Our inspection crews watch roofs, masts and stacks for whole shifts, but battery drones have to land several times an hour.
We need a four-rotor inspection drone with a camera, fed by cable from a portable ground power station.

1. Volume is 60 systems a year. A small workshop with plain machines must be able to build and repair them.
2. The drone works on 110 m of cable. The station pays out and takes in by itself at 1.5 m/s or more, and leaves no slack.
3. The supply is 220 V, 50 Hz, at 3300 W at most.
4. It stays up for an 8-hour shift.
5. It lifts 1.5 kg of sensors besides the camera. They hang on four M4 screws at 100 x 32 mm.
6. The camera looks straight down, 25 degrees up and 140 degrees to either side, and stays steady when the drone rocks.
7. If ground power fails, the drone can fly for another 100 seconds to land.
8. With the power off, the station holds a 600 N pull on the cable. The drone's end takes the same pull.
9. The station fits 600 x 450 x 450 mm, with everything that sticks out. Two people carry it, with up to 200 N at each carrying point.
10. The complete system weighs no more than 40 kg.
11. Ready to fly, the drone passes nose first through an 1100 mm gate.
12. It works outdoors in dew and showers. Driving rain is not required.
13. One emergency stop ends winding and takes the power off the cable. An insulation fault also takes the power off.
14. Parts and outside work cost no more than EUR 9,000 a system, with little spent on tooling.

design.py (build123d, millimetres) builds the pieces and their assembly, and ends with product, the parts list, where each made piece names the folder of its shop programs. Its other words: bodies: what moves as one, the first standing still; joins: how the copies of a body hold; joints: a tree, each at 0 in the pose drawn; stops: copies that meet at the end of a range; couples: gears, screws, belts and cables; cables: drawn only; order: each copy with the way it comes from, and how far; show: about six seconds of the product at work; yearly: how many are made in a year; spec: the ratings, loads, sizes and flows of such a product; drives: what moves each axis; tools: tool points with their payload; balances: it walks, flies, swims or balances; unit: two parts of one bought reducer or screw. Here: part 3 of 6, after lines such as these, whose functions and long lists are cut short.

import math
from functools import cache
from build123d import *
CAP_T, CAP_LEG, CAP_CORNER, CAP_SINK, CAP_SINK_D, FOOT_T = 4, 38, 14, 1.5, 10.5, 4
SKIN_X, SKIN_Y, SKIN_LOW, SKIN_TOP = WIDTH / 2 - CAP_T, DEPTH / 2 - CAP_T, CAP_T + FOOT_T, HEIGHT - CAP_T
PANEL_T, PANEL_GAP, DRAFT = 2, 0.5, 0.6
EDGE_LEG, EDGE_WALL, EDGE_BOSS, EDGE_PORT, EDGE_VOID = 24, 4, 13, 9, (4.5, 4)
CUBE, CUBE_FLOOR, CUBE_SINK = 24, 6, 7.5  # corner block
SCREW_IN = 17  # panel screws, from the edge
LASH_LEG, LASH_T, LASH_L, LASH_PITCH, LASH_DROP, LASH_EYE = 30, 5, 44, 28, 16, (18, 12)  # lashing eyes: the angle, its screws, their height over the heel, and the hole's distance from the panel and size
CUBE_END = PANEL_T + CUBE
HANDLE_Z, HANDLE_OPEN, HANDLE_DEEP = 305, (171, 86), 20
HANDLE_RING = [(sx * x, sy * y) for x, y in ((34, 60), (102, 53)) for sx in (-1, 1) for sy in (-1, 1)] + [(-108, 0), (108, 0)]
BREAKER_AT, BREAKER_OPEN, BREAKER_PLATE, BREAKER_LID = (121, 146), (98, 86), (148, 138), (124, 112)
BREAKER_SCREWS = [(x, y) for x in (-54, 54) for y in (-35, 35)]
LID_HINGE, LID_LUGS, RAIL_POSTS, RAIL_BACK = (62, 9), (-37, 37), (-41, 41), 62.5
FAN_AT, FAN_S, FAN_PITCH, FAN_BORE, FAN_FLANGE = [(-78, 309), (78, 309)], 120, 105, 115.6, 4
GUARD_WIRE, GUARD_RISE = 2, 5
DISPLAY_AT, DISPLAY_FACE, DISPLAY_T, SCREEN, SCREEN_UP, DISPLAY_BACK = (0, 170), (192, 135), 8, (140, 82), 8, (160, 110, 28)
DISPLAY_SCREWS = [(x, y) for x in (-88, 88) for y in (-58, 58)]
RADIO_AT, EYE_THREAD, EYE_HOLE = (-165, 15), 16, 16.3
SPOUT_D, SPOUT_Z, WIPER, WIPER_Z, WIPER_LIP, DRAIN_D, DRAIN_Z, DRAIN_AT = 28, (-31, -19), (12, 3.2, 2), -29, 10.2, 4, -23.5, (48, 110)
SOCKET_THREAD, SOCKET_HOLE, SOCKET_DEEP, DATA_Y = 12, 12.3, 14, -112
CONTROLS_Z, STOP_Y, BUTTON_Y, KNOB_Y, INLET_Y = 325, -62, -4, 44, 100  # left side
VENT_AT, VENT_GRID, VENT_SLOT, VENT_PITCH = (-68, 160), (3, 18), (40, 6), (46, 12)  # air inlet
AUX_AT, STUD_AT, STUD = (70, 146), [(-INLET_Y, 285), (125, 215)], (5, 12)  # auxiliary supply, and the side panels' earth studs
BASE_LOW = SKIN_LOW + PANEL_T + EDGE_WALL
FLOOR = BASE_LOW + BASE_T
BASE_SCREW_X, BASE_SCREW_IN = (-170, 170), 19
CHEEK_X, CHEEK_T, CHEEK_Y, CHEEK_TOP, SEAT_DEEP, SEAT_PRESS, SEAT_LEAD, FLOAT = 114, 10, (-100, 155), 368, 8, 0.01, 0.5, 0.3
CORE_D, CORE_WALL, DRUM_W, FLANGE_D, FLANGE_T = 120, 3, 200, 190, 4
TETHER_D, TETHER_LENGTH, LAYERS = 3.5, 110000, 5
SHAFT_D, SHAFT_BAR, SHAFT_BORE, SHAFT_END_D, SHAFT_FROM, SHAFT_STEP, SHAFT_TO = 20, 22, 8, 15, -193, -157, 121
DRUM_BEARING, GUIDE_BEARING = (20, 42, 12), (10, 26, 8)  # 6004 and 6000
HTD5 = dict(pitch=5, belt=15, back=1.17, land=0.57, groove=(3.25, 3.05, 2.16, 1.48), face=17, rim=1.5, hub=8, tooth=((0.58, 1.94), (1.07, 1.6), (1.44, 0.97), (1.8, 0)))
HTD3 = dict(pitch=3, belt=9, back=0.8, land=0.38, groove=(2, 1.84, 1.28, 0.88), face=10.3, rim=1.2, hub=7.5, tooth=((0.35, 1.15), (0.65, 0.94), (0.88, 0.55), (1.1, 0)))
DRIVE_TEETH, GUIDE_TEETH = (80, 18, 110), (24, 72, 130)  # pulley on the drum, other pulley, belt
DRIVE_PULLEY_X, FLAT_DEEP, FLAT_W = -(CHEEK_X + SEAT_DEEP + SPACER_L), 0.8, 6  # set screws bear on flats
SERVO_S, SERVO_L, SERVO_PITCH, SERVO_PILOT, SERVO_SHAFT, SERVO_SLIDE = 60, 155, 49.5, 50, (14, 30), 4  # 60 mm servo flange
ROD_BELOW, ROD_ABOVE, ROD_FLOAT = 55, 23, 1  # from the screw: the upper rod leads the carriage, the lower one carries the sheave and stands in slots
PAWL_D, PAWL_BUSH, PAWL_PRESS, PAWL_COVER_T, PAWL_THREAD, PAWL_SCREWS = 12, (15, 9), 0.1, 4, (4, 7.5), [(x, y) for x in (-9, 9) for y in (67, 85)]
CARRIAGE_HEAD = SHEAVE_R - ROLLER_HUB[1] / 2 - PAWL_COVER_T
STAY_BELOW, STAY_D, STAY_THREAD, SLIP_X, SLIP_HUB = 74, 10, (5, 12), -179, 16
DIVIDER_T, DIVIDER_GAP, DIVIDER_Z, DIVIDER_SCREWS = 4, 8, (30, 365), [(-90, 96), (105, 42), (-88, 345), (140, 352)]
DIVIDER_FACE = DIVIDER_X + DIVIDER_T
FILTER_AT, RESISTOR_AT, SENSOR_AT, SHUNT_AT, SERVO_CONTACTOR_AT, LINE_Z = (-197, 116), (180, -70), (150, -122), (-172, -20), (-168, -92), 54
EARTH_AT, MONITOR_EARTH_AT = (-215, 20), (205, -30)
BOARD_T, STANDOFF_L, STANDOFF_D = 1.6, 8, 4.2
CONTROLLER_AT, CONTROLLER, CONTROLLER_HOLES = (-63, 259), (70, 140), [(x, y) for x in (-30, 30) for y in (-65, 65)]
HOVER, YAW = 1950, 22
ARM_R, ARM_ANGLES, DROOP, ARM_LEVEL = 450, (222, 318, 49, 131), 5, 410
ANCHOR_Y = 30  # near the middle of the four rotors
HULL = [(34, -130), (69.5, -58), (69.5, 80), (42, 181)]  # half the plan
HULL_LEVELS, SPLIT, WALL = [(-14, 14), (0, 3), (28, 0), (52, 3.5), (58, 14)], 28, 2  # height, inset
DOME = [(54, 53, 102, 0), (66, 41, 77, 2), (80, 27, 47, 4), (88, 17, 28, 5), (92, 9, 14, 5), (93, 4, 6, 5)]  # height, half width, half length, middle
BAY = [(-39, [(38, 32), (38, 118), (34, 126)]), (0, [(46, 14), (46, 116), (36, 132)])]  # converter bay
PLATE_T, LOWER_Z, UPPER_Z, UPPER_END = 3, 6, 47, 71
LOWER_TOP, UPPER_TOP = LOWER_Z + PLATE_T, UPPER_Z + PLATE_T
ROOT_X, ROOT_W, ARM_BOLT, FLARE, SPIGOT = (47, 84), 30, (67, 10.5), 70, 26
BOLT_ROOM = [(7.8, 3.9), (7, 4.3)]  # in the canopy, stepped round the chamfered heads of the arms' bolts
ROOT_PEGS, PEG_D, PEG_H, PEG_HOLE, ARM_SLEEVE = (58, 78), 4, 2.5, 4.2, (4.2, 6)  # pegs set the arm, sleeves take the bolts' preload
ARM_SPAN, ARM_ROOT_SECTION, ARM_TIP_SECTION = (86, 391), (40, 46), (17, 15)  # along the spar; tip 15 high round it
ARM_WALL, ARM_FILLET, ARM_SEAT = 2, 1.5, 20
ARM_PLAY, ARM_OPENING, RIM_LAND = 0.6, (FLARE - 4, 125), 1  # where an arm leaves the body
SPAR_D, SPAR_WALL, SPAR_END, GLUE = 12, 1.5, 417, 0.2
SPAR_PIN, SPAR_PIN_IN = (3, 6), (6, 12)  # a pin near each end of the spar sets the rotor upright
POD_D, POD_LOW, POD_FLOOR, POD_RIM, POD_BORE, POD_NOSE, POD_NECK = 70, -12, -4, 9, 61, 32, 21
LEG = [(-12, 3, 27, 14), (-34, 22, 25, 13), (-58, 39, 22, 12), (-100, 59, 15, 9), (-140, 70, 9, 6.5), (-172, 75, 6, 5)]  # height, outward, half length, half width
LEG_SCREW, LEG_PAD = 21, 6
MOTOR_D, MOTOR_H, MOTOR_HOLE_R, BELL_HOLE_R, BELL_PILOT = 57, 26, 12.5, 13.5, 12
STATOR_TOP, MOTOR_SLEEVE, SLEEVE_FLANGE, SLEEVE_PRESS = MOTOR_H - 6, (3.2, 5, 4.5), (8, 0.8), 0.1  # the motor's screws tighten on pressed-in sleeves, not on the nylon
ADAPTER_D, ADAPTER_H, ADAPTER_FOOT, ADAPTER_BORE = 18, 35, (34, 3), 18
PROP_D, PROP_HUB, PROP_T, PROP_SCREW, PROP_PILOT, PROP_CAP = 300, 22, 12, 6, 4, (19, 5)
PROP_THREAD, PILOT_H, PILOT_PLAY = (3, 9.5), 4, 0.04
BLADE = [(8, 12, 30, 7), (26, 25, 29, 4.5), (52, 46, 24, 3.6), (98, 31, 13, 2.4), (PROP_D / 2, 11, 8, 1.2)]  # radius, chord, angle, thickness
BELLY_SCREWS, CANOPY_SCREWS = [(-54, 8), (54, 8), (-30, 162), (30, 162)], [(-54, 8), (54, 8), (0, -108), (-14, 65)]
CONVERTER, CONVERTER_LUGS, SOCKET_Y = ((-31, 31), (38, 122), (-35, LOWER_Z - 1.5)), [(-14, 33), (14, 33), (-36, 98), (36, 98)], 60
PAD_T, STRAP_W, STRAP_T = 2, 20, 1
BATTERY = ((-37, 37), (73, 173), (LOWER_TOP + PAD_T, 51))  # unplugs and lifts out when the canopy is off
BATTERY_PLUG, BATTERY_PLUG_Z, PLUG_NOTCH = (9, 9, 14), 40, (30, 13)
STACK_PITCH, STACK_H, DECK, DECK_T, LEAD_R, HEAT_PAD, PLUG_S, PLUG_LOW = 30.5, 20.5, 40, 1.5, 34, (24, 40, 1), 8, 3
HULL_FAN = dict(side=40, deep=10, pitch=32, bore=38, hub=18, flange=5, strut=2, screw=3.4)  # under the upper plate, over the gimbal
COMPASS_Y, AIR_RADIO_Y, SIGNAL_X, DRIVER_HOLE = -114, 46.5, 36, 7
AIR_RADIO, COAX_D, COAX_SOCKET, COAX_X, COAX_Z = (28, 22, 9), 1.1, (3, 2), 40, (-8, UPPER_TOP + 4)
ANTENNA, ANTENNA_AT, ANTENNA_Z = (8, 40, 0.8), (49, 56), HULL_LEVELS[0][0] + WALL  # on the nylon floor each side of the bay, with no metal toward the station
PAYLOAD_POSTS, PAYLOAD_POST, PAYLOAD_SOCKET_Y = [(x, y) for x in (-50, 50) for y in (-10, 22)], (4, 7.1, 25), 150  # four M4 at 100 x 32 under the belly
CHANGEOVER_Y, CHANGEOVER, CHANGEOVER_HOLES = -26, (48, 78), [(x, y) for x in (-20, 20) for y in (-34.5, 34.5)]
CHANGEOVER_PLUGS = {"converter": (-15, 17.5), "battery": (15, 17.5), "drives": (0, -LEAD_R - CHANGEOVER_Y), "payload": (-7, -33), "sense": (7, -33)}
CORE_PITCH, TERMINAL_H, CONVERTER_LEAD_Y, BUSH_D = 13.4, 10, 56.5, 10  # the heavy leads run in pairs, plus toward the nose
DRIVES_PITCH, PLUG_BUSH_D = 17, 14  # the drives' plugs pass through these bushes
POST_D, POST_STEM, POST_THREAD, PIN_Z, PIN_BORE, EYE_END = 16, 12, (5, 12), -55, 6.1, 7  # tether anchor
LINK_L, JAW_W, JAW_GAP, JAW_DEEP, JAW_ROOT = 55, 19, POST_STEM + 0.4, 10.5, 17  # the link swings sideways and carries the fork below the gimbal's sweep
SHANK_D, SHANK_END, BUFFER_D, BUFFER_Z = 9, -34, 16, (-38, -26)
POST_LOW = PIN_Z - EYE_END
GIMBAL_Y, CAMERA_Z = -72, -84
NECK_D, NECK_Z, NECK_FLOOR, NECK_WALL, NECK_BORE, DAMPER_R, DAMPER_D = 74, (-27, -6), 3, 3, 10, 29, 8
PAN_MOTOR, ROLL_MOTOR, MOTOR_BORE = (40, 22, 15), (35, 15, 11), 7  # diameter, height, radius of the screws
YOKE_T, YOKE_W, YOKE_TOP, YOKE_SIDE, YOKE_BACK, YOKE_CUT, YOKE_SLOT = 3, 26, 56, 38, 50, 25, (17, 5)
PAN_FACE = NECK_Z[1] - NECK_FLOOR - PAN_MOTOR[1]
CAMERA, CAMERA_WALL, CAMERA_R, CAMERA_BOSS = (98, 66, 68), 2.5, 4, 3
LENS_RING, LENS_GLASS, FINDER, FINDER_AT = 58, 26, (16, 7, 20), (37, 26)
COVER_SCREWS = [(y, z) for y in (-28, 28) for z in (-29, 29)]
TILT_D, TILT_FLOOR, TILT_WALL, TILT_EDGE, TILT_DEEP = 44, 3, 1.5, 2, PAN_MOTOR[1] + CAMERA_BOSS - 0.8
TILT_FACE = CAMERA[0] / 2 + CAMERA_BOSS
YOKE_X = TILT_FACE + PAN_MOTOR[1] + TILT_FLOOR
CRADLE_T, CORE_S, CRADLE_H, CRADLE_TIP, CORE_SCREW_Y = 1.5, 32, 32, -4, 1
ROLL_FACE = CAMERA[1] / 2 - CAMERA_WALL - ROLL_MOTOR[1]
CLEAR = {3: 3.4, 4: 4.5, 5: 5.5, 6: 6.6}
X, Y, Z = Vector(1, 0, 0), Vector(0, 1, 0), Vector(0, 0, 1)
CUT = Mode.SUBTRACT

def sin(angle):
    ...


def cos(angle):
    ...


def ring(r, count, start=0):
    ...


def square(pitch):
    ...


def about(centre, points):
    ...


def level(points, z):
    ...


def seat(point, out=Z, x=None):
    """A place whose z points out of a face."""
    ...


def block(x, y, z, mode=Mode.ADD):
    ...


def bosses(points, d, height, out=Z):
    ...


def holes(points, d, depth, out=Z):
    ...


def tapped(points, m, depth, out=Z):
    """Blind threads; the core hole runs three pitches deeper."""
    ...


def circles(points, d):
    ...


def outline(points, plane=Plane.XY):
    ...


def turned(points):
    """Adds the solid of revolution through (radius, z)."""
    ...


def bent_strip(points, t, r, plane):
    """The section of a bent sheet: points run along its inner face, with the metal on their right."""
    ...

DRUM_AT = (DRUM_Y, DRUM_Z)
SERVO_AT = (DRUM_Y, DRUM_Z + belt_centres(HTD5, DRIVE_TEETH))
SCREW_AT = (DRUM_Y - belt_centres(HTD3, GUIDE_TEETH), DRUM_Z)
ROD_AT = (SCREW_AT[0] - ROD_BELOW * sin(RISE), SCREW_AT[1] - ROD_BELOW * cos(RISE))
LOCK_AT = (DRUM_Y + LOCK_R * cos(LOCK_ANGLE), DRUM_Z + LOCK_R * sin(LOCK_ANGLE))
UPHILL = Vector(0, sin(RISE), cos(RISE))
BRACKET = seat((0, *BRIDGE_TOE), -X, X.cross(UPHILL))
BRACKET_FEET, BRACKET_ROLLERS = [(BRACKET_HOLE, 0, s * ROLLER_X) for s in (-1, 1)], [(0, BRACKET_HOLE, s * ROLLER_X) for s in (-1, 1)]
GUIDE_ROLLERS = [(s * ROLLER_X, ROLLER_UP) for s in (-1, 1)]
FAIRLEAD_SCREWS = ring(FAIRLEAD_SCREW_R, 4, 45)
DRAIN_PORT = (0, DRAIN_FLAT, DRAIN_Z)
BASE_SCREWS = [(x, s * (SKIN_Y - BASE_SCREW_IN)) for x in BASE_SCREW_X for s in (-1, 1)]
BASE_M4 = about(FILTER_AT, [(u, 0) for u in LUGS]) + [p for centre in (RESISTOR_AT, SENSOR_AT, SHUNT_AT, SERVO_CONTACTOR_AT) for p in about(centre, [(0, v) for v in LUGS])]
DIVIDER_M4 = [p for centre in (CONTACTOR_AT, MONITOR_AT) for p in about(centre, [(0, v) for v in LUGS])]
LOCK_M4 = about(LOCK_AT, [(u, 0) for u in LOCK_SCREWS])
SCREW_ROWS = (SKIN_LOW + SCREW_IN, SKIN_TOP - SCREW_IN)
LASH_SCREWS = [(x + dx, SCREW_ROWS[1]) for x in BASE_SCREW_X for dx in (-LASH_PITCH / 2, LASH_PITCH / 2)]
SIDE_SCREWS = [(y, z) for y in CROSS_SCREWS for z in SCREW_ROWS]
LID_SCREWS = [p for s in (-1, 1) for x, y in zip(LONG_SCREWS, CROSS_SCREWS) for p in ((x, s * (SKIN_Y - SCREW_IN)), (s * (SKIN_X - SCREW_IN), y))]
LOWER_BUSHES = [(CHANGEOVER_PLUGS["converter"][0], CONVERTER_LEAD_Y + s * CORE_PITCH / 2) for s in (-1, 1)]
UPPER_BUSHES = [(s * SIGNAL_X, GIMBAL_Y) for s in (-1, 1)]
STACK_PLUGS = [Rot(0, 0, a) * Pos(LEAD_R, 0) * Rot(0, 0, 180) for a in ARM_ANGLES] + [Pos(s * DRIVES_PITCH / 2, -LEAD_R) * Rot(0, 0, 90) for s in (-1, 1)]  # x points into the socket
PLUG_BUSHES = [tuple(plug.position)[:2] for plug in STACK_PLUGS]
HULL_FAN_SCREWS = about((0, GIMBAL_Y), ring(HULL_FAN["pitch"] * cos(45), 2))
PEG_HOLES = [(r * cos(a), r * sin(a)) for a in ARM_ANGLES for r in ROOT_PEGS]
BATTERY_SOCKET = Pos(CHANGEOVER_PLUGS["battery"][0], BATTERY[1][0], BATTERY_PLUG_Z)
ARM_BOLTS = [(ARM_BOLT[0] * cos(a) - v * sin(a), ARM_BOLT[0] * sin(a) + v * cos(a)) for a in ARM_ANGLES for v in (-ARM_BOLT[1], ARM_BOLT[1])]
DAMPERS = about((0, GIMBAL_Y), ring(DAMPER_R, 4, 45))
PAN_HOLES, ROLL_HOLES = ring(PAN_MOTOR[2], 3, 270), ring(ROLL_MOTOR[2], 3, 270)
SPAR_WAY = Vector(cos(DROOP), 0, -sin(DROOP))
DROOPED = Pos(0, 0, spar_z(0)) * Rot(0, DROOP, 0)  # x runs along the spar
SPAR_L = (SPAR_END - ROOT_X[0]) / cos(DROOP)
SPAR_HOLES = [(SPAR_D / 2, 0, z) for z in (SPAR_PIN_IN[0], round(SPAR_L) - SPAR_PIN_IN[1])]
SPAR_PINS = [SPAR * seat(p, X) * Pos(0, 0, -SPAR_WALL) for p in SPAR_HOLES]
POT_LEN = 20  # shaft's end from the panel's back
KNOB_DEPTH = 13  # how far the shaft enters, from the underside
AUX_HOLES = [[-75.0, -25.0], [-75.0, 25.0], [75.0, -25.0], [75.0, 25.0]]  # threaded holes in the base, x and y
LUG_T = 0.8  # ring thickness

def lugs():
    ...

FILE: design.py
def make_shunt_regulator():
    with BuildPart() as shunt:
        extrude(lugs(), amount=3)
        block((-16, 16), (-21, 21), (0, 30))
        for x in (-3, 3, 9):
            block((x - 1.5, x + 1.5), (-21, 21), (18, 30), CUT)
    return shunt.part


def make_current_sensor():
    with BuildPart() as sensor:
        extrude(lugs(), amount=3)
        block((-10, 10), (-21, 21), (0, 48))
        holes([(10, 0, LINE_Z - FLOOR)], 12, 20, X)  # the 400 V lead passes through
    return sensor.part


def make_controller_board():
    with BuildPart() as board:
        with BuildSketch():
            Rectangle(*CONTROLLER)
            circles(CONTROLLER_HOLES, 3.2)
        extrude(amount=BOARD_T)
    return board.part


# ---------------------------------------------------------------- aircraft: body
def mirrored(half):
    return half + [(-x, y) for x, y in reversed(half)]


def plan(half, inset, z):
    with BuildSketch(Plane.XY.offset(z)) as section:
        Polygon(*mirrored(half), align=None)
        if inset:
            offset(amount=-inset, kind=Kind.INTERSECTION)
    return section.sketch.face()


@cache
def hull(wall):
    """The faceted body with its dome and converter bay; with a wall, the room inside."""
    (z0, in0), *middle, (z1, in1) = HULL_LEVELS
    rows = [(z0 + wall, in0 + wall / 2), *[(z + wall * 0.3 * ((z < SPLIT) - (z > SPLIT)), inset + wall) for z, inset in middle], (z1 - wall, in1 + wall / 4)]
    with BuildPart() as body:
        loft([plan(HULL, inset, z) for z, inset in rows], ruled=True)
        loft([plan(half, wall, z + wall) for z, half in BAY], ruled=True)
        for z, a, b, y in DOME:
            with BuildSketch(Plane.XY.offset(z - wall)):
                with Locations((0, y)):
                    Ellipse(a - wall / 2, b - wall / 2)
        loft()
    return body.part


def arm_section(x, inset, radius=0):
    t = (x - ARM_SPAN[0]) / (ARM_SPAN[1] - ARM_SPAN[0])
    w, h = [(a + (b - a) * t) / 2 - inset for a, b in zip(ARM_ROOT_SECTION, ARM_TIP_SECTION)]
    half = [(0.5 * w, -h), (w, -0.25 * h), (w, 0.25 * h), (0.5 * w, h)]
    section = outline(mirrored(half), Plane.YZ.offset(x))
    return section.fillet_2d(radius, section.vertices()) if radius else section


def arm_opening(angle, play):
    with BuildPart() as opening:
        loft([Rot(0, 0, angle) * DROOPED * arm_section(x, -play) for x in ARM_OPENING], ruled=True)
    return opening.part


def shell(low, high):
    with BuildPart() as skin:
        add(hull(0))
        add(hull(WALL), mode=CUT)
        block((-100, 100), (-200, 200), (low, high), Mode.INTERSECT)
        for angle in ARM_ANGLES:
            add(arm_opening(angle, ARM_PLAY), mode=CUT)
    return skin.part


def screw_posts(points, z, out):
    with BuildPart() as posts:
        bosses(level(points, z), 9.5, 50, out)
        add(hull(WALL / 2), mode=Mode.INTERSECT)
    return posts.part


def make_canopy():
    top = UPPER_Z + PLATE_T
    with BuildPart() as canopy:
        add(shell(SPLIT + 0.15, 100))
        for angle in ARM_ANGLES:  # the rim over each arm is cut back to a land
            roof = arm_opening(angle, ARM_PLAY + RIM_LAND).faces().sort_by(Axis.Z)[-1]
            extrude(roof - hull(0), amount=2 * RIM_LAND, dir=-Z, mode=CUT)
        add(screw_posts(CANOPY_SCREWS, top, Z))
        holes(level(CANOPY_SCREWS, top), CLEAR[3], 3, -Z)
        holes(level(CANOPY_SCREWS, top + 3), 6.4, 30, -Z)
        for d, deep in BOLT_ROOM:
            holes(level(ARM_BOLTS, top), d, deep, -Z)
        with Locations((0, HULL[-1][1] - WALL, 40)):
            with GridLocations(8, 0, 7, 1):
                Box(4, 4 * WALL, 14, mode=CUT)  # air out from the drives
        with Locations((0, 125, 40)):
            with GridLocations(0, 8, 1, 6):
                Box(2 * HULL[2][0], 4, 14, mode=CUT)  # likewise
    return canopy.part


def make_belly():
    bottom = BAY[0][0]
    with BuildPart() as belly:
        add(shell(-50, SPLIT - 0.15))
        add(screw_posts(BELLY_SCREWS, LOWER_Z, -Z))
        holes(level(BELLY_SCREWS, LOWER_Z), CLEAR[3], 3)
        holes(level(BELLY_SCREWS, LOWER_Z - 3), 6.4, 50)
        holes([(0, GIMBAL_Y, 0)], NECK_D + 4, 20)
        holes([(0, ANCHOR_Y, 0)], POST_STEM + 1, 50)
        holes([(0, SOCKET_Y, bottom + WALL)], 19, WALL)
        holes(level(PAYLOAD_POSTS, 0), PAYLOAD_POST[1] + 0.9, 20)
        holes([(0, PAYLOAD_SOCKET_Y, 0)], SOCKET_HOLE, 20)
        with Locations((0, -11, HULL_LEVELS[0][0])):
            with GridLocations(0, 7, 1, 5):
                Box(64, 3.5, 3 * WALL, mode=CUT)  # air in for the drives
        with Locations((0, 94, bottom)):
            with GridLocations(0, 7, 1, 7):
                Box(46, 3.5, 3 * WALL, mode=CUT)  # air in
        with Locations((0, 128, -24)):
            with GridLocations(8, 0, 7, 1):
                Box(4, 14, 18, mode=CUT)  # air out
    return belly.part


def centre_plate(inset):
    with BuildSketch() as blank:
        add(plan(HULL, inset, 0))
        with Locations(*[Rot(0, 0, angle) * Pos(ROOT_X[1] + 29, 0) for angle in ARM_ANGLES]):
            RectangleRounded(60, ARM_ROOT_SECTION[0] - 6, 4, mode=CUT)
        circles(ARM_BOLTS, CLEAR[4])
        with GridLocations(72, 0, 2, 1):
            with Locations((0, 1)):
                RectangleRounded(18, 20, 5, mode=CUT)
    return blank.sketch


def make_lower_plate():
    with BuildPart() as plate:
        with BuildSketch():
            add(centre_plate(6))
            circles([(0, GIMBAL_Y)], 34)
            circles([(0, ANCHOR_Y)], POST_STEM + 0.2)
            circles(DAMPERS, CLEAR[3])
            circles(about((0, CHANGEOVER_Y), CHANGEOVER_HOLES), STANDOFF_D)
            circles(BELLY_SCREWS + CONVERTER_LUGS, 3)
            circles(LOWER_BUSHES, BUSH_D)
            circles(PEG_HOLES, PEG_HOLE)
            circles(PAYLOAD_POSTS, PAYLOAD_POST[1])
            with Locations((-18, 117), (18, 117)):
                RectangleRounded(24, 74, 6, mode=CUT)
            for y, length in ((BATTERY[1][0] - PLATE_T, PLATE_T), (BATTERY[1][1], 10)):
                with Locations((0, y)):
                    Rectangle(STRAP_W + 2, length, align=(Align.CENTER, Align.MIN), mode=CUT)  # for the strap
        extrude(amount=PLATE_T)
    return plate.part


def make_upper_plate():
    """It is also the drives' heat sink: the fan draws air along its underside and blows it back over its top."""
    with BuildPart() as plate:
        with BuildSketch():
            add(centre_plate(7))
            circles([(0, ANCHOR_Y)], CLEAR[5])
            circles(CANOPY_SCREWS + square(STACK_PITCH) + HULL_FAN_SCREWS, 3)
            circles(UPPER_BUSHES, BUSH_D)
            circles(PLUG_BUSHES, PLUG_BUSH_D)
            circles(DAMPERS, DRIVER_HOLE)  # the gimbal comes off as a unit by the four screws below
            circles([(0, GIMBAL_Y)], HULL_FAN["bore"] - 2)
            with Locations((0, UPPER_END)):
                Rectangle(200, 200, align=(Align.CENTER, Align.MIN), mode=CUT)
            with Locations((CHANGEOVER_PLUGS["battery"][0], UPPER_END)):
                RectangleRounded(PLUG_NOTCH[0], 2 * PLUG_NOTCH[1], 5, mode=CUT)  # for the fingers on the battery's plug
        extrude(amount=PLATE_T)
    return plate.part


def make_receiver_deck():
    with BuildPart() as deck:
        with BuildSketch():
            RectangleRounded(DECK, DECK, 4)
            circles(square(STACK_PITCH), CLEAR[3])
        extrude(amount=DECK_T)
    return deck.part


def changeover_outline():
    """Notched for the driver on the gimbal's two rear screws."""
    (w, h), (x, y) = [v / 2 for v in CHANGEOVER], (round(DAMPERS[0][0] - DRIVER_HOLE / 2), round(DAMPERS[0][1] - CHANGEOVER_Y - DRIVER_HOLE / 2))
    return mirrored([(w, -h), (w, y), (x, y), (x, y + DRIVER_HOLE), (w, y + DRIVER_HOLE), (w, h)])


def make_changeover_board():
    with BuildPart() as board:
        with BuildSketch():
            Polygon(*changeover_outline(), align=None)
            circles(CHANGEOVER_HOLES, 3.2)
        extrude(amount=BOARD_T)
    return board.part


def make_anchor_post():
    top = LOWER_Z + PLATE_T
    with BuildPart() as post:
        turned([(0, POST_LOW), (POST_STEM / 2 - 1, POST_LOW), (POST_STEM / 2, POST_LOW + 1), (POST_STEM / 2, top), (POST_D / 2, top), (POST_D / 2, UPPER_Z), (0, UPPER_Z)])
        tapped([(0, 0, UPPER_Z)], *POST_THREAD)
        holes([(0, POST_STEM / 2, PIN_Z)], PIN_BORE, POST_STEM, Y)
    return post.part


def make_anchor_link():
    """The origin lies on its upper pin; the lower one crosses it."""
    stem, head, low = POST_STEM / 2, JAW_W / 2, -LINK_L - EYE_END
    with BuildPart() as link:
        turned([(0, low), (stem - 1, low), (stem, low + 1), (stem, stem - head - JAW_ROOT), (head, -JAW_ROOT), (head, EYE_END), (0, EYE_END)])
        block((-head, head), (-JAW_GAP / 2, JAW_GAP / 2), (-JAW_DEEP, EYE_END), CUT)
        holes([(0, head, 0)], PIN_BORE, JAW_W, Y)
        holes([(stem, 0, -LINK_L)], PIN_BORE, POST_STEM, X)
    return link.part


def make_fork_terminal():
    with BuildPart() as fork:
        block((-JAW_W / 2, JAW_W / 2), (-EYE_END, EYE_END), (-JAW_ROOT, EYE_END))
        fillet(fork.edges().filter_by(Axis.X), 5)
        block((-JAW_GAP / 2, JAW_GAP / 2), (-EYE_END, EYE_END), (-JAW_DEEP, EYE_END), CUT)
        holes([(JAW_W / 2, 0, 0)], PIN_BORE, JAW_W, X)
        bosses([(0, 0, SHANK_END)], SHANK_D, 2 - JAW_ROOT - SHANK_END)
    return fork.part


def make_tether_buffer():
    """It meets the fairlead when the tether is wound home."""
    low, top = BUFFER_Z
    with BuildPart() as buffer:
        bosses([(0, 0, low)], BUFFER_D, top - low)
        fillet(buffer.edges().filter_by(GeomType.CIRCLE), 1)
        holes([(0, 0, top)], SHANK_D, top - SHANK_END)
        holes([(0, 0, top)], TETHER_D + 0.2, top - low)
    return buffer.part


def make_tether_plug():
    with BuildPart() as plug:
        turned([(0, -26), (3.5, -26), (6, -16), (8.5, -14), (8.5, 6), (7, 6), (7, 0), (0, 0)])
    return plug.part


def make_converter():
    (x0, x1), (y0, y1), (z0, z1) = CONVERTER
    with BuildPart() as converter:
        block(*CONVERTER)
        for k in range(9):
            block((6 * k - 26, 6 * k - 22), (72, y1), (z0 + 10, z1 - 14), CUT)  # between the fins
        holes([(0, 94, z0)], 46, 10, -Z)
        bosses([(0, 94, z0)], 20, 10)  # its fan's hub
        bosses([(0, SOCKET_Y, z0)], 14, 10, -Z)  # tether socket
        for x, y in CONVERTER_LUGS:
            block((min(x, x1) - 4.5, max(x, x0) + 4.5), (y - 4.5, max(y, y0) + 4.5), (LOWER_Z - 3, LOWER_Z))
        holes(level(CONVERTER_LUGS, LOWER_Z), CLEAR[3], 3)
    return converter.part


def make_battery_plug():
    """The origin lies on the battery's front."""
    w, length, h = BATTERY_PLUG
    with BuildPart() as plug:
        block((1 - w / 2, w / 2 - 1), (0, 5), (1 - h / 2, h / 2 - 1))
        chamfer(plug.edges().filter_by(Axis.Y).group_by(Axis.Z)[0], 2)  # key
        block((-w / 2, w / 2), (-length, 0), (-h / 2, h / 2))
    return plug.part


def make_battery():
    plug = make_battery_plug()
    with BuildPart() as pack:
        block(*BATTERY)
        fillet(pack.edges().filter_by(Axis.Z), 4)
        with Locations(BATTERY_SOCKET):
            add(plug, mode=CUT)
    return pack.part


def make_battery_pad():
    (x0, x1), (y0, y1), _ = BATTERY
    with BuildPart() as pad:
        with BuildSketch():
            RectangleRounded(x1 - x0, y1 - y0 - 1, 4)
        extrude(amount=PAD_T)
    return pad.part


def make_battery_strap():
    _, (y0, y1), (_, top) = BATTERY
    with BuildPart() as strap:
        block((-STRAP_W / 2, STRAP_W / 2), (y0 - STRAP_T, y1 + STRAP_T), (LOWER_Z - STRAP_T, top + STRAP_T))
        block((-STRAP_W / 2, STRAP_W / 2), (y0, y1), (LOWER_Z, top), CUT)
    return strap.part


def make_angle_plug():
    """Its lead enters from below on z; it is pushed on along x."""
    half = PLUG_S / 2
    with BuildPart() as plug:
        block((half, PLUG_S), (1 - half, half - 1), (PLUG_LOW + 1, PLUG_LOW + PLUG_S - 1))
        chamfer(plug.edges().filter_by(Axis.X).group_by(Axis.Z)[-1], 1.5)  # key
        block((-half, half), (-half, half), (PLUG_LOW, PLUG_LOW + PLUG_S))
    return plug.part


def make_flight_stack():
    plug, (w, length, t) = make_angle_plug(), HEAT_PAD
    with BuildPart() as stack:
        with BuildSketch(Plane.XY.offset(PLUG_LOW)):
            RegularPolygon(25, 8, major_radius=False, rotation=22.5)
        extrude(amount=6)  # four drives
        block((-w / 2, w / 2), (-length / 2, length / 2), (t, PLUG_LOW))  # their heat spreader
        with Locations(*[place * Pos(PLUG_S, 0, PLUG_LOW + PLUG_S / 2) for place in STACK_PLUGS]):
            Box(PLUG_S, PLUG_S, PLUG_S)  # sockets
        with Locations(*STACK_PLUGS):
            add(plug, mode=CUT)
        block((-19, 19), (-19, 19), (14, 18))  # flight controller
        bosses(level(square(STACK_PITCH), 0), 6, STACK_H)
        holes(level(square(STACK_PITCH), STACK_H), 3.2, STACK_H)
    return stack.part


def make_thermal_pad():
    with BuildPart() as pad:
        Box(*HEAT_PAD, align=(Align.CENTER, Align.CENTER, Align.MIN))
    return pad.part


def make_compass():
    with BuildPart() as compass:
        block((-8, 8), (-6, 6), (0, 3))
    return compass.part


def make_satellite_receiver():
    with BuildPart() as receiver:
        block((-11, 11), (-11, 11), (0, 4))
        block((-9, 9), (-9, 9), (4, 8))
    return receiver.part


def make_air_radio():
    with BuildPart() as radio:
        Box(*AIR_RADIO, align=(Align.CENTER, Align.CENTER, Align.MIN))
        for s in (-1, 1):
            bosses([(s * AIR_RADIO[0] / 2, 0, COAX_Z[1] - UPPER_TOP)], *COAX_SOCKET, s * X)  # MMCX
    return radio.part


def make_air_antenna():
    with BuildPart() as antenna:
        Box(*ANTENNA, align=(Align.CENTER, Align.CENTER, Align.MIN))
    return antenna.part


# ---------------------------------------------------------------- aircraft: arms and rotors; x points outward
def make_arm():
    start, tip = ARM_SPAN
    with BuildPart() as arm:
        loft([arm_section(x, 0) for x in ARM_SPAN], ruled=True)
        loft([arm_section(x, ARM_WALL, ARM_FILLET) for x in (start, tip - ARM_SEAT)], ruled=True, mode=CUT)
        with Locations(seat((tip, 0, 0), -X)):
            Cone((SPAR_D + GLUE / 2) / 2, (SPAR_D + GLUE / 2) / 2 + ARM_SEAT * sin(DRAFT), ARM_SEAT, align=(Align.CENTER, Align.CENTER, Align.MIN), mode=CUT)
    return arm.part


def pin_hole(place):
    """The seat of a spar's pin, and the way for the punch below it."""
    d, length = SPAR_PIN
    with Locations(place):
        Cylinder(d / 2, length + 1, align=(Align.CENTER, Align.CENTER, Align.MIN), mode=CUT)
    with Locations(place * Pos(0, 0, length + 1)):
        Cylinder(d / 2 + 0.5, 20, align=(Align.CENTER, Align.CENTER, Align.MIN), mode=CUT)

def make_arm_root():
    """Bolted between the centre plates; the arm is bonded on its spigot and the spar in its bore."""
    start = ARM_SPAN[0]
    with BuildPart() as root:
        loft([DROOPED * arm_section(x, 0) for x in (FLARE, start)], ruled=True)
        block((ROOT_X[0], start + SPIGOT), (-ROOT_W, ROOT_W), (0, LOWER_TOP), CUT)
        block((ROOT_X[0], ROOT_X[1] - 0.5), (-ROOT_W, ROOT_W), (UPPER_Z, 2 * UPPER_Z), CUT)
        block((ROOT_X[0], FLARE + 2), (-ROOT_W / 2, ROOT_W / 2), (LOWER_TOP, UPPER_Z))
        loft([DROOPED * arm_section(x, ARM_WALL + GLUE / 2, ARM_FILLET) for x in (start, start + SPIGOT)], ruled=True)
        loft([DROOPED * arm_section(x, inset) for x, inset in ((FLARE + 5, 9), (start + SPIGOT, 4.5))], ruled=True, mode=CUT)
        holes([(DROOPED * Pos(start, 0)).position], SPAR_D + GLUE, start, SPAR_WAY)
        holes([(ARM_BOLT[0], s * ARM_BOLT[1], UPPER_Z) for s in (-1, 1)], ARM_SLEEVE[1] + GLUE, UPPER_Z)
        block((ROOT_X[0], ARM_BOLT[0] - 6), (3 - ROOT_W / 2, ROOT_W / 2 - 3), (LOWER_TOP + 3, LOWER_TOP + 12), CUT)
        bosses([(x, 0, LOWER_TOP) for x in ROOT_PEGS], PEG_D, PEG_H, -Z)
        pin_hole(SPAR_PINS[0])
    return root.part


def make_spar():
    with BuildPart() as spar:
        bosses([(0, 0, 0)], SPAR_D, SPAR_L)
        holes([(0, 0, SPAR_L)], SPAR_D - 2 * SPAR_WALL, SPAR_L)
        holes(SPAR_HOLES, SPAR_PIN[0], SPAR_D / 2, X)
    return spar.part


def make_motor_pod():
    r, mouth = POD_D / 2, (Pos(-ARM_R, 0) * DROOPED * Pos(ARM_SPAN[1], 0)).position
    with BuildPart() as pod:
        turned([(0, POD_LOW), (r - 6, POD_LOW), (r, POD_LOW + 6), (r, POD_RIM - 6), (r - 2.5, POD_RIM), (0, POD_RIM)])
        for along, d in ((0, ARM_TIP_SECTION[0]), (2, POD_NECK), (POD_NOSE, POD_NECK)):
            with BuildSketch(Plane(mouth + SPAR_WAY * along, Y, SPAR_WAY)):
                Circle(d / 2)
        loft(ruled=True)
        pin_hole(Pos(-ARM_R, 0) * SPAR_PINS[1])
        holes([(0, 0, POD_FLOOR)], POD_BORE, MOTOR_H, -Z)
        holes([mouth - SPAR_WAY * 2], SPAR_D + GLUE, SPAR_END / cos(DROOP) - ARM_SPAN[1] + 2, -SPAR_WAY)
        holes([mouth], SPAR_D - 2 * SPAR_WALL, POD_NOSE + 2, -SPAR_WAY)  # motor leads
        holes([(0, 0, POD_FLOOR)], 11, 8)
        holes(level(ring(23, 4, 45), POD_FLOOR), 8, 8)  # cooling and drainage
        holes(level(ring(MOTOR_HOLE_R, 4), POD_FLOOR), MOTOR_SLEEVE[1] - SLEEVE_PRESS, 8)
        holes(level(ring(MOTOR_HOLE_R, 4), POD_FLOOR - MOTOR_SLEEVE[2] + SLEEVE_FLANGE[1]), SLEEVE_FLANGE[0] + 0.4, 8)
        holes([(0, s * LEG_SCREW, POD_LOW) for s in (-1, 1)], 4, 8, -Z)
    return pod.part


def make_motor_sleeve():
    (bore, outside, length), (flange, t) = MOTOR_SLEEVE, SLEEVE_FLANGE
    with BuildPart() as sleeve:
        turned([(bore / 2, -length), (outside / 2, -length), (outside / 2, -t), (flange / 2, -t), (flange / 2, 0), (bore / 2, 0)])
    return sleeve.part


def make_leg():
    with BuildPart() as leg:
        for rows, wall, mode in ((LEG, 0, Mode.ADD), (LEG[:-1], WALL, CUT)):
            for z, x, a, b in rows:
                with BuildSketch(Plane.XY.offset(z)):
                    with Locations((x, 0)):
                        Ellipse(a - 1.3 * wall, b - wall)
            loft(mode=mode)
        with BuildSketch(Plane.XY.offset(POD_LOW)):
            SlotOverall(2 * LEG_SCREW + 11, 14, rotation=90)
        extrude(amount=-LEG_PAD)
        bosses([(0, 0, POD_LOW)], 10.6, 2)
        holes([(0, s * LEG_SCREW, POD_LOW) for s in (-1, 1)], CLEAR[3], LEG_PAD)
        holes([(LEG[-2][1] - 1, 0, LEG[-2][0] + 3)], 4, 15, X)  # drain
    return leg.part


def make_motor_base():
    with BuildPart() as base:
        with BuildSketch():
            Circle(24.5)
            circles(ring(24.5, 4, 45), 17)
        extrude(amount=4)
        block((-29, -20), (-4, 4), (0, 5.5))  # lead boot
        bosses([(0, 0, 0)], 20, STATOR_TOP)  # bearing tube
        holes(level(ring(MOTOR_HOLE_R, 4), 4), 3, 4)
        holes([(0, 0, STATOR_TOP)], 10.2, STATOR_TOP)
    return base.part


def make_motor_windings():
    with BuildPart() as stator:
        turned([(10, 6), (24, 6), (24, 8), (25, 8), (25, STATOR_TOP - 2), (24, STATOR_TOP - 2), (24, STATOR_TOP), (10, STATOR_TOP)])
        with PolarLocations(21, 12):
            Box(15, 2, 60, mode=CUT)
    return stator.part


def make_motor_bell():
    r = MOTOR_D / 2
    with BuildPart() as bell:
        turned([(0, 0.5), (5, 0.5), (5, STATOR_TOP + 0.2), (18, STATOR_TOP + 0.2), (20, STATOR_TOP + 2), (25.25, STATOR_TOP + 2), (25.25, 6), (r, 6), (r, MOTOR_H - 2.5), (r - 1, MOTOR_H - 1.5),
                (18, MOTOR_H - 1.5), (17, MOTOR_H), (BELL_PILOT / 2 - 0.02, MOTOR_H), (BELL_PILOT / 2 - 0.02, MOTOR_H + 2), (0, MOTOR_H + 2)])
        holes(level(ring(22.5, 9), MOTOR_H), 4.4, 4.2)  # air
        holes(level(ring(BELL_HOLE_R, 3), MOTOR_H), 3, 5.8)
    return bell.part


def make_propeller_adapter():
    (foot, t), pilot, top = ADAPTER_FOOT, (PROP_PILOT - PILOT_PLAY) / 2, ADAPTER_H + PILOT_H
    with BuildPart() as adapter:
        turned([(0, 0), (foot / 2, 0), (foot / 2, t), (ADAPTER_D / 2, t), (ADAPTER_D / 2, ADAPTER_H), (pilot, ADAPTER_H), (pilot, top - 0.4), (pilot - 0.4, top), (0, top)])
        holes([(0, 0, 0)], BELL_PILOT, ADAPTER_BORE, -Z)
        holes(level(ring(BELL_HOLE_R, 3), t), CLEAR[3], t)
        tapped(level(ring(PROP_SCREW, 2, 90), ADAPTER_H), *PROP_THREAD)
    return adapter.part


def propeller(hand):
    """hand 1 turns anticlockwise seen from above."""
    with BuildPart() as blade:
        for r, chord, angle, thick in BLADE:
            with BuildSketch(Plane((r, 0, PROP_T / 2), (0, cos(angle), hand * sin(angle)), X)):
                with BuildLine():
                    ThreePointArc((-chord / 2, 0), (0, 0.8 * thick), (chord / 2, 0))
                    ThreePointArc((chord / 2, 0), (0, -0.2 * thick), (-chord / 2, 0))
                make_face()
        loft(ruled=True)
    with BuildPart() as prop:
        bosses([(0, 0, 0)], PROP_HUB, PROP_T)
        with PolarLocations(0, 2):
            add(blade.part)
        holes([(0, 0, PROP_T)], PROP_PILOT, PROP_T)
        holes(level(ring(PROP_SCREW, 2, 90), PROP_T), 3.2, PROP_T)
    return prop.part


def make_propeller_ccw():
    return propeller(1)


def make_propeller_cw():
    return propeller(-1)


def make_propeller_cap():
    d, t = PROP_CAP
    with BuildPart() as cap:
        turned([(0, 0), (d / 2, 0), (d / 2, t - 0.5), (d / 2 - 0.5, t), (0, t)])
        holes(level(ring(PROP_SCREW, 2, 90), t), CLEAR[3], t)
    return cap.part


# ---------------------------------------------------------------- gimbal
def make_damper():
    high = LOWER_Z - NECK_Z[1]
    with BuildPart() as damper:
        bosses([(0, 0, 0)], DAMPER_D, high)
        holes([(0, 0, 0)], 3, 5, -Z)
        holes([(0, 0, high)], 3, 5)
    return damper.part


def make_gimbal_base():
    r, (low, top) = NECK_D / 2, NECK_Z
    with BuildPart() as base:
        turned([(NECK_BORE / 2, top), (NECK_BORE / 2, top - NECK_FLOOR), (r - NECK_WALL, top - NECK_FLOOR), (r - NECK_WALL, low), (r - NECK_WALL / 2, low), (r, low + NECK_WALL / 2), (r, top)])
        holes(level(ring(DAMPER_R, 4, 45) + PAN_HOLES, top), CLEAR[3], NECK_FLOOR)
    return base.part


def make_gimbal_stator(d, high, screws):
    """The mounting face lies on z = 0, the output face at z = high."""
    with BuildPart() as stator:
        turned([(6.05, 0), (d / 2, 0), (d / 2, high - 6.2), (7.05, high - 6.2), (7.05, high - 8), (6.05, high - 8)])
        holes(level(ring(screws, 3, 270), 0), 3, 6, -Z)
    return stator.part


def make_gimbal_rotor(d, high, screws):
    with BuildPart() as rotor:
        turned([(MOTOR_BORE / 2, 0.3), (6, 0.3), (6, high - 7.9), (7, high - 7.9), (7, high - 6), (d / 2, high - 6), (d / 2, high), (MOTOR_BORE / 2, high)])
        holes(level(ring(screws, 3, 270), high), 3, 5.8)
    return rotor.part


def make_yoke():
    """Behind the camera, from the neck to the side cylinder; the origin lies on the pan axis."""
    under = PAN_FACE - YOKE_T
    with BuildPart() as yoke:
        extrude(bent_strip([(YOKE_BACK, CAMERA_Z), (YOKE_BACK, under), (0, under)], YOKE_T, YOKE_T, Plane.YZ), amount=YOKE_W / 2, both=True)
        way = [(YOKE_X, 0), (YOKE_X, YOKE_BACK - YOKE_CUT), (YOKE_X - YOKE_CUT, YOKE_BACK), (-YOKE_W / 2, YOKE_BACK)]
        extrude(bent_strip(way, YOKE_T, YOKE_T, Plane.XY.offset(CAMERA_Z)), amount=YOKE_W / 2, both=True)
        bosses([(0, 0, under)], YOKE_TOP, YOKE_T)
        bosses([(YOKE_X, 0, CAMERA_Z)], YOKE_SIDE, YOKE_T, X)
        holes(level(PAN_HOLES, PAN_FACE), CLEAR[3], YOKE_T)
        with BuildSketch(Plane.XY.offset(under)):
            SlotCenterPoint((0, YOKE_SLOT[0]), (0, 0), YOKE_SLOT[1])  # for the cable
        extrude(amount=YOKE_T, mode=CUT)
        holes([(YOKE_X, v, CAMERA_Z + u) for u, v in PAN_HOLES], CLEAR[3], YOKE_T, -X)
        holes([(YOKE_X, 0, CAMERA_Z)], MOTOR_BORE, YOKE_T, -X)
    return yoke.part


def make_cable_bush():
    r = (MOTOR_BORE - GLUE / 2) / 2
    with BuildPart() as bush:
        turned([(r - 0.8, -YOKE_T), (r, -YOKE_T), (r, 0), (r + 1, 0), (r + 1, 0.8), (r - 0.8, 0.8)])
    return bush.part


def make_tilt_housing():
    """The side cylinder; the motor seats on z = 0."""
    r = TILT_D / 2
    with BuildPart() as cup:
        turned([(MOTOR_BORE / 2, -TILT_FLOOR), (r - TILT_EDGE, -TILT_FLOOR), (r, TILT_EDGE - TILT_FLOOR), (r, TILT_DEEP), (r - TILT_WALL, TILT_DEEP), (r - TILT_WALL, 0), (MOTOR_BORE / 2, 0)])
        holes(level(PAN_HOLES, 0), CLEAR[3], TILT_FLOOR)
    return cup.part


def camera_section(inset, x):
    with BuildSketch(Plane.YZ.offset(x)) as section:
        RectangleRounded(CAMERA[1] - 2 * inset, CAMERA[2] - 2 * inset, CAMERA_R - inset)
    return section.sketch


def make_camera_housing():
    """The origin lies where tilt and roll cross."""
    w, d, _ = [v / 2 for v in CAMERA]
    left = CAMERA_WALL - w
    with BuildPart() as housing:
        extrude(camera_section(0, left), amount=w - left)
        extrude(camera_section(CAMERA_WALL, left), amount=-2 * left, mode=CUT)
        r = LENS_RING / 2
        revolve(outline([(LENS_GLASS / 2, -d), (r, -d), (r - 2, -d - 3), (r - 5, -d - 3), (LENS_GLASS / 2, -d - 1)]), Axis.Y)
        holes([(0, -d - 1, 0)], LENS_GLASS + GLUE, 2, -Y)
        holes([(0, -d, 0)], LENS_GLASS - 3, CAMERA_WALL, -Y)
        with Locations((FINDER_AT[0], -d, FINDER_AT[1])):
            Box(FINDER[0] + GLUE, 2 * CAMERA_WALL, FINDER[1] + GLUE, mode=CUT)
        bosses([(w, 0, 0)], PAN_MOTOR[0] - 2, CAMERA_BOSS, X)
        holes([(TILT_FACE, 0, 0)], MOTOR_BORE, CAMERA_BOSS + CAMERA_WALL, X)
        holes([(TILT_FACE, v, u) for u, v in PAN_HOLES], CLEAR[3], CAMERA_BOSS + CAMERA_WALL, X)
        holes([(u, d, v) for u, v in ROLL_HOLES], CLEAR[3], CAMERA_WALL, Y)
        bosses([(left, *p) for p in COVER_SCREWS], 7, 12, X)
        holes([(left, *p) for p in COVER_SCREWS], 2.3, 12, -X)
    return housing.part


def make_camera_cover():
    with BuildPart() as cover:
        extrude(camera_section(0, -CAMERA[0] / 2), amount=CAMERA_WALL)
        holes([(-CAMERA[0] / 2, *p) for p in COVER_SCREWS], 3.2, CAMERA_WALL, -X)
    return cover.part


def make_lens_window():
    with BuildPart() as glass:
        bosses([(0, 1 - CAMERA[1] / 2, 0)], LENS_GLASS, 2, -Y)
    return glass.part


def make_rangefinder():
    with BuildPart() as finder:
        with Locations((FINDER_AT[0], (FINDER[2] - CAMERA[1]) / 2 - 1, FINDER_AT[1])):
            Box(FINDER[0], FINDER[2], FINDER[1])
    return finder.part


def make_camera_cradle():
    w, y = CORE_S / 2, ROLL_FACE - CRADLE_T
    with BuildPart() as cradle:
        extrude(bent_strip([(w, CRADLE_TIP), (w, y), (-w, y), (-w, CRADLE_TIP)], CRADLE_T, CRADLE_T, Plane.XY), amount=CRADLE_H / 2, both=True)
        holes([(u, ROLL_FACE, v) for u, v in ROLL_HOLES], CLEAR[3], CRADLE_T, Y)
        for s in (-1, 1):
            holes([(s * w, CORE_SCREW_Y, 0)], CLEAR[3], CRADLE_T, -s * X)
    return cradle.part


def make_camera_core():
    w = CORE_S / 2
    with BuildPart() as core:
        block((-w, w), (-19, ROLL_FACE - 4), (-w, w))
        bosses([(0, -19, 0)], 22, 10, -Y)
        holes([(0, -29, 0)], 16, 1, -Y)
        for s in (-1, 1):
            holes([(s * w, CORE_SCREW_Y, 0)], 3, 6, s * X)
    return core.part


# ---------------------------------------------------------------- where each copy stands
def on(frame, points, z=0, out=Z):
    return [frame * seat((u, v, z), out) for u, v in points]


def across(x, points, out):
    """Places on the winch's cross-section at x."""
    return [seat((x, y, z), out, Z) for y, z in points]


def corner(sx, sy, sz):
    return seat((sx * SKIN_X, sy * SKIN_Y, SKIN_TOP if sz > 0 else SKIN_LOW), -sz * Z, -sx * X if sx * sy * sz < 0 else -sy * Y)


def edge(point, u, v):
    return seat(point, u.cross(v), u)


SIGNS = [(-1, -1), (1, -1), (-1, 1), (1, 1)]
CORNERS = [corner(sx, sy, sz) for sz in (-1, 1) for sx, sy in SIGNS]
DECKS = ((SKIN_LOW, Z), (SKIN_TOP, -Z))
FRONT, BACK = seat((0, -SKIN_Y, 0), -Y, X), seat((0, SKIN_Y, 0), Y, -X)
RIGHT, LEFT = seat((SKIN_X, 0, 0), X, Y), seat((-SKIN_X, 0, 0), -X, -Y)
TOP, BOTTOM = Pos(0, 0, SKIN_TOP), seat((0, 0, SKIN_LOW), -Z, X)
DRAIN = TOP * seat(DRAIN_PORT, Y, X)
HANDLES = [side * Pos(0, HANDLE_Z, -PANEL_T) for side in (FRONT, BACK)]
WINDOW, DISPLAY = FRONT * Pos(*BREAKER_AT), RIGHT * Pos(*DISPLAY_AT)
FANS = on(RIGHT, FAN_AT, -PANEL_T, -Z)
STOP, BUTTON, KNOB, INLET, DATA = [LEFT * Pos(-y, CONTROLS_Z) for y in (STOP_Y, BUTTON_Y, KNOB_Y, INLET_Y, DATA_Y)]
INSIDE = seat((0, 0, -PANEL_T), -Z)
BASE, DIVIDER = Pos(0, 0, FLOOR), seat((DIVIDER_FACE, 0, 0), X, Y)
STUDS = [LEFT * seat((*STUD_AT[0], 0), -Z, X), RIGHT * seat((*STUD_AT[1], 0), -Z, -Y)]
EARTHS = [BASE * Pos(*EARTH_AT, 1) * Rot(0, 0, 90)] + [stud * Pos(0, 0, PANEL_T + 1) for stud in STUDS] + [BASE * Pos(*MONITOR_EARTH_AT, 1) * Rot(0, 0, -90)]
OUTER_X = CHEEK_X + CHEEK_T
DRUM = seat((0, *DRUM_AT), X, Z)
HUBS = [seat((s * DRUM_W / 2, *DRUM_AT), s * X, Z) for s in (-1, 1)]
SERVO, SLIP, LOCK = seat((-CHEEK_X, *SERVO_AT), -X, Z), seat((SLIP_X, *DRUM_AT), -X, Z), seat((-OUTER_X, *LOCK_AT), -X, Y)
BELT_X = DRIVE_PULLEY_X - HTD5["rim"] - HTD5["face"] / 2
PULLEYS = [seat((2 * BELT_X - DRIVE_PULLEY_X - HTD5["hub"], *DRUM_AT), X, Z), seat((DRIVE_PULLEY_X + HTD5["hub"], *SERVO_AT), -X, Z), seat((SHAFT_STEP, *DRUM_AT), -X, -Y), seat((SHAFT_STEP, *SCREW_AT), -X, -Z)]
PULLEY_SIZES = [(HTD5, DRIVE_TEETH[0], SHAFT_D, 44, True), (HTD5, DRIVE_TEETH[1], SERVO_SHAFT[0], 0), (HTD3, GUIDE_TEETH[0], SHAFT_END_D, 25), (HTD3, GUIDE_TEETH[1], GUIDE_BEARING[0], 28)]
CARRIAGE = seat((0, *ROD_AT), UPHILL, X)
CARRIAGE_FACE, PAWL = CARRIAGE * seat((0, -CARRIAGE_HEAD, 0), -Y, X), CARRIAGE * seat((0, 0, ROD_BELOW), -Y, X)
ROLLERS = on(CARRIAGE_FACE, GUIDE_ROLLERS, PAWL_COVER_T) + [BRACKET * seat(p, -X) for p in BRACKET_ROLLERS]
CONTROLLER_PLACE = DIVIDER * Pos(*CONTROLLER_AT, STANDOFF_L - DIVIDER_T)
AIR = Pos(0, 0, HOVER) * Rot(0, 0, YAW) * Pos(0, -ANCHOR_Y, 0)
ARMS = [AIR * Rot(0, 0, angle) for angle in ARM_ANGLES]
PODS = [arm * Pos(ARM_R, 0) for arm in ARMS]
ROTORS = [AIR * Pos(ARM_R * cos(angle), ARM_R * sin(angle)) for angle in ARM_ANGLES]
CHANGEOVER_PLACE = AIR * Pos(0, CHANGEOVER_Y, LOWER_Z + STANDOFF_L)
GIMBAL = AIR * Pos(0, GIMBAL_Y)
LINK = AIR * Pos(0, ANCHOR_Y, PIN_Z)
FORK = LINK * Pos(0, 0, -LINK_L)
STACK, DRIVE_FAN = AIR * Pos(0, 0, UPPER_TOP), GIMBAL * seat((0, 0, UPPER_Z), -Z, X + Y)
PAYLOAD_SOCKET = AIR * seat((0, PAYLOAD_SOCKET_Y, HULL_LEVELS[0][0]), -Z)
MOTOR_SCREWS = [p for pod in PODS for p in on(pod, ring(MOTOR_HOLE_R, 4), POD_FLOOR - MOTOR_SLEEVE[2], -Z)]
HEAD = GIMBAL * Pos(0, 0, CAMERA_Z)
PAN, TILT, ROLL = GIMBAL * seat((0, 0, NECK_Z[1] - NECK_FLOOR), -Z, -X), HEAD * seat((YOKE_X - TILT_FLOOR, 0, 0), -X, Z), HEAD * seat((0, CAMERA[1] / 2 - CAMERA_WALL, 0), -Y, X)

PLACES = {
    "Corner block": CORNERS,
    "Long rail": [edge((0, s * SKIN_Y, z), -s * Y, inward) for z, inward in DECKS for s in (-1, 1)],
    "Cross rail": [edge((s * SKIN_X, 0, z), -s * X, inward) for z, inward in DECKS for s in (-1, 1)],
    "Corner post": [edge((sx * SKIN_X, sy * SKIN_Y, (SKIN_LOW + SKIN_TOP) / 2), -sx * X, -sy * Y) for sx, sy in SIGNS],
    "Frame screw": [c * seat(way * (CUBE_END - CUBE_FLOOR) + (Vector(1, 1, 1) - way) * EDGE_PORT, -way) for c in CORNERS for way in (X, Y, Z)],
    "Long lid seal": [edge((0, s * SKIN_Y, SKIN_TOP), -s * Y, -Z) for s in (-1, 1)], "Cross lid seal": [edge((s * SKIN_X, 0, SKIN_TOP), -s * X, -Z) for s in (-1, 1)],
    "Corner cap": CORNERS,
    "Cap spacer": [seat((sx * SKIN_X, sy * (SKIN_Y - SCREW_IN), z), -sx * X) for z in SCREW_ROWS for sx, sy in SIGNS],
    "Cap screw, thread lock": [c * seat(way * (CAP_SINK - CAP_T) + (Vector(1, 1, 1) - way) * SCREW_IN, -way) for c in CORNERS for way in (X, Y, Z)],
    "Foot pad": [c * Pos(0, 0, -CAP_T - FOOT_T) for c in CORNERS[:4]],
    "Lashing eye": [side * Pos(x, SCREW_ROWS[1]) for side in (FRONT, BACK) for x in BASE_SCREW_X],
    "Lashing screw, thread lock": [p for side in (FRONT, BACK) for p in on(side, LASH_SCREWS, LASH_T)],
    "Front panel": [FRONT], "Back panel": [BACK], "Fan panel": [RIGHT], "Control panel": [LEFT], "Top panel": [TOP], "Bottom panel": [BOTTOM],
    "Panel screw, thread lock": [p for side in (FRONT, BACK) for p in on(side, [(0, z) for z in SCREW_ROWS])],
    "Cover screw": on(TOP, LID_SCREWS) + on(LEFT, SIDE_SCREWS) + on(RIGHT, SIDE_SCREWS),
    "Handle dish": HANDLES, "Handle bail": HANDLES,
    "Handle screw, thread lock": [p for handle in HANDLES for p in on(handle, HANDLE_RING, PANEL_T)],
    "Breaker frame": [WINDOW], "Breaker lid": [WINDOW], "Breaker lid catch": [WINDOW], "Breaker": [WINDOW], "Breaker toggle": [WINDOW],
    "DIN rail": [WINDOW * Pos(0, 0, -RAIL_BACK)],
    "Breaker screw cap": on(WINDOW, BREAKER_SCREWS, 8),
    "Breaker screw": on(WINDOW, BREAKER_SCREWS, -PANEL_T, -Z) + on(WINDOW, [(x, 0) for x in RAIL_POSTS], -RAIL_BACK - 1, -Z),
    "Fan frame": FANS, "Fan impeller": FANS,
    "Fan guard": on(RIGHT, FAN_AT),
    "Fan screw": [p for fan in FAN_AT for p in on(RIGHT, about(fan, square(FAN_PITCH)), GUARD_WIRE)],
    "Fan nut": [p for fan in FAN_AT for p in on(RIGHT, about(fan, square(FAN_PITCH)), -PANEL_T - FAN_FLANGE, -Z)],
    "Display": [DISPLAY], "Display glass": [DISPLAY],
    "Display screw": on(DISPLAY, DISPLAY_SCREWS, -PANEL_T, -Z),
    "Fairlead": [TOP], "Tether wiper": [TOP * Pos(0, 0, WIPER_Z)], "Drain fitting": [DRAIN], "Fairlead screw": on(TOP, FAIRLEAD_SCREWS),
    "Ground radio": [TOP * Pos(*RADIO_AT)],
    "Eye nut": [TOP * Pos(*RADIO_AT) * INSIDE],
    "Stop button body": [STOP], "Stop button head": [STOP], "Stop button contacts": [STOP], "Stop button nut": [STOP],
    "High-voltage switch": [BUTTON], "High-voltage button": [BUTTON], "Button nut": [BUTTON],
    **{name: [KNOB * Pos(0, 0, -PANEL_T)] for name in ("Tension potentiometer", "Potentiometer shaft", "Potentiometer nut")},
    "Tension knob": [KNOB * Pos(0, 0, POT_LEN - PANEL_T - KNOB_DEPTH + 0.5)], "Knob mark": [KNOB * Pos(0, 0, POT_LEN - PANEL_T - KNOB_DEPTH + 0.5)],
    "Mains inlet": [INLET], "Inlet nut": [INLET * INSIDE], "Data socket": [DATA], "Socket nut": [DATA * INSIDE, PAYLOAD_SOCKET * seat((0, 0, -WALL), -Z)],
    "Filter mat": [LEFT * Pos(*VENT_AT, -PANEL_T)],
    **{name: [LEFT * seat((*AUX_AT, -PANEL_T), -Z, Y)] for name in ("Auxiliary supply", "Terminal cover")},
    "Auxiliary supply screw": on(LEFT, about(AUX_AT, [(v, u) for u, v in AUX_HOLES])),
    "Base plate": [Pos(0, 0, BASE_LOW)],
    "Base screw": on(BOTTOM, BASE_SCREWS),
    "Line filter": [BASE * Pos(*FILTER_AT) * Rot(0, 0, 90)], "Bleed resistor": [BASE * Pos(*RESISTOR_AT)], "Current sensor": [BASE * Pos(*SENSOR_AT)], "Shunt regulator": [BASE * Pos(*SHUNT_AT)],
    "Earth washer": [earth * Pos(0, 0, -1) for earth in EARTHS], "Earth terminal": EARTHS, "Earth sleeve": EARTHS,
    "Earth screw": [earth * Pos(0, 0, LUG_T) for earth in EARTHS[::3]], "Earth stud": STUDS, "Earth nut": [earth * Pos(0, 0, LUG_T) for earth in EARTHS[1:3]],
    "Lug screw": on(BASE, BASE_M4, 3) + on(DIVIDER, DIVIDER_M4, 3) + across(-OUTER_X - 3, LOCK_M4, -X),
    "Drive cheek": [seat((-OUTER_X, 0, 0), X, Y)], "Supply cheek": [seat((CHEEK_X, 0, 0), X, Y)],
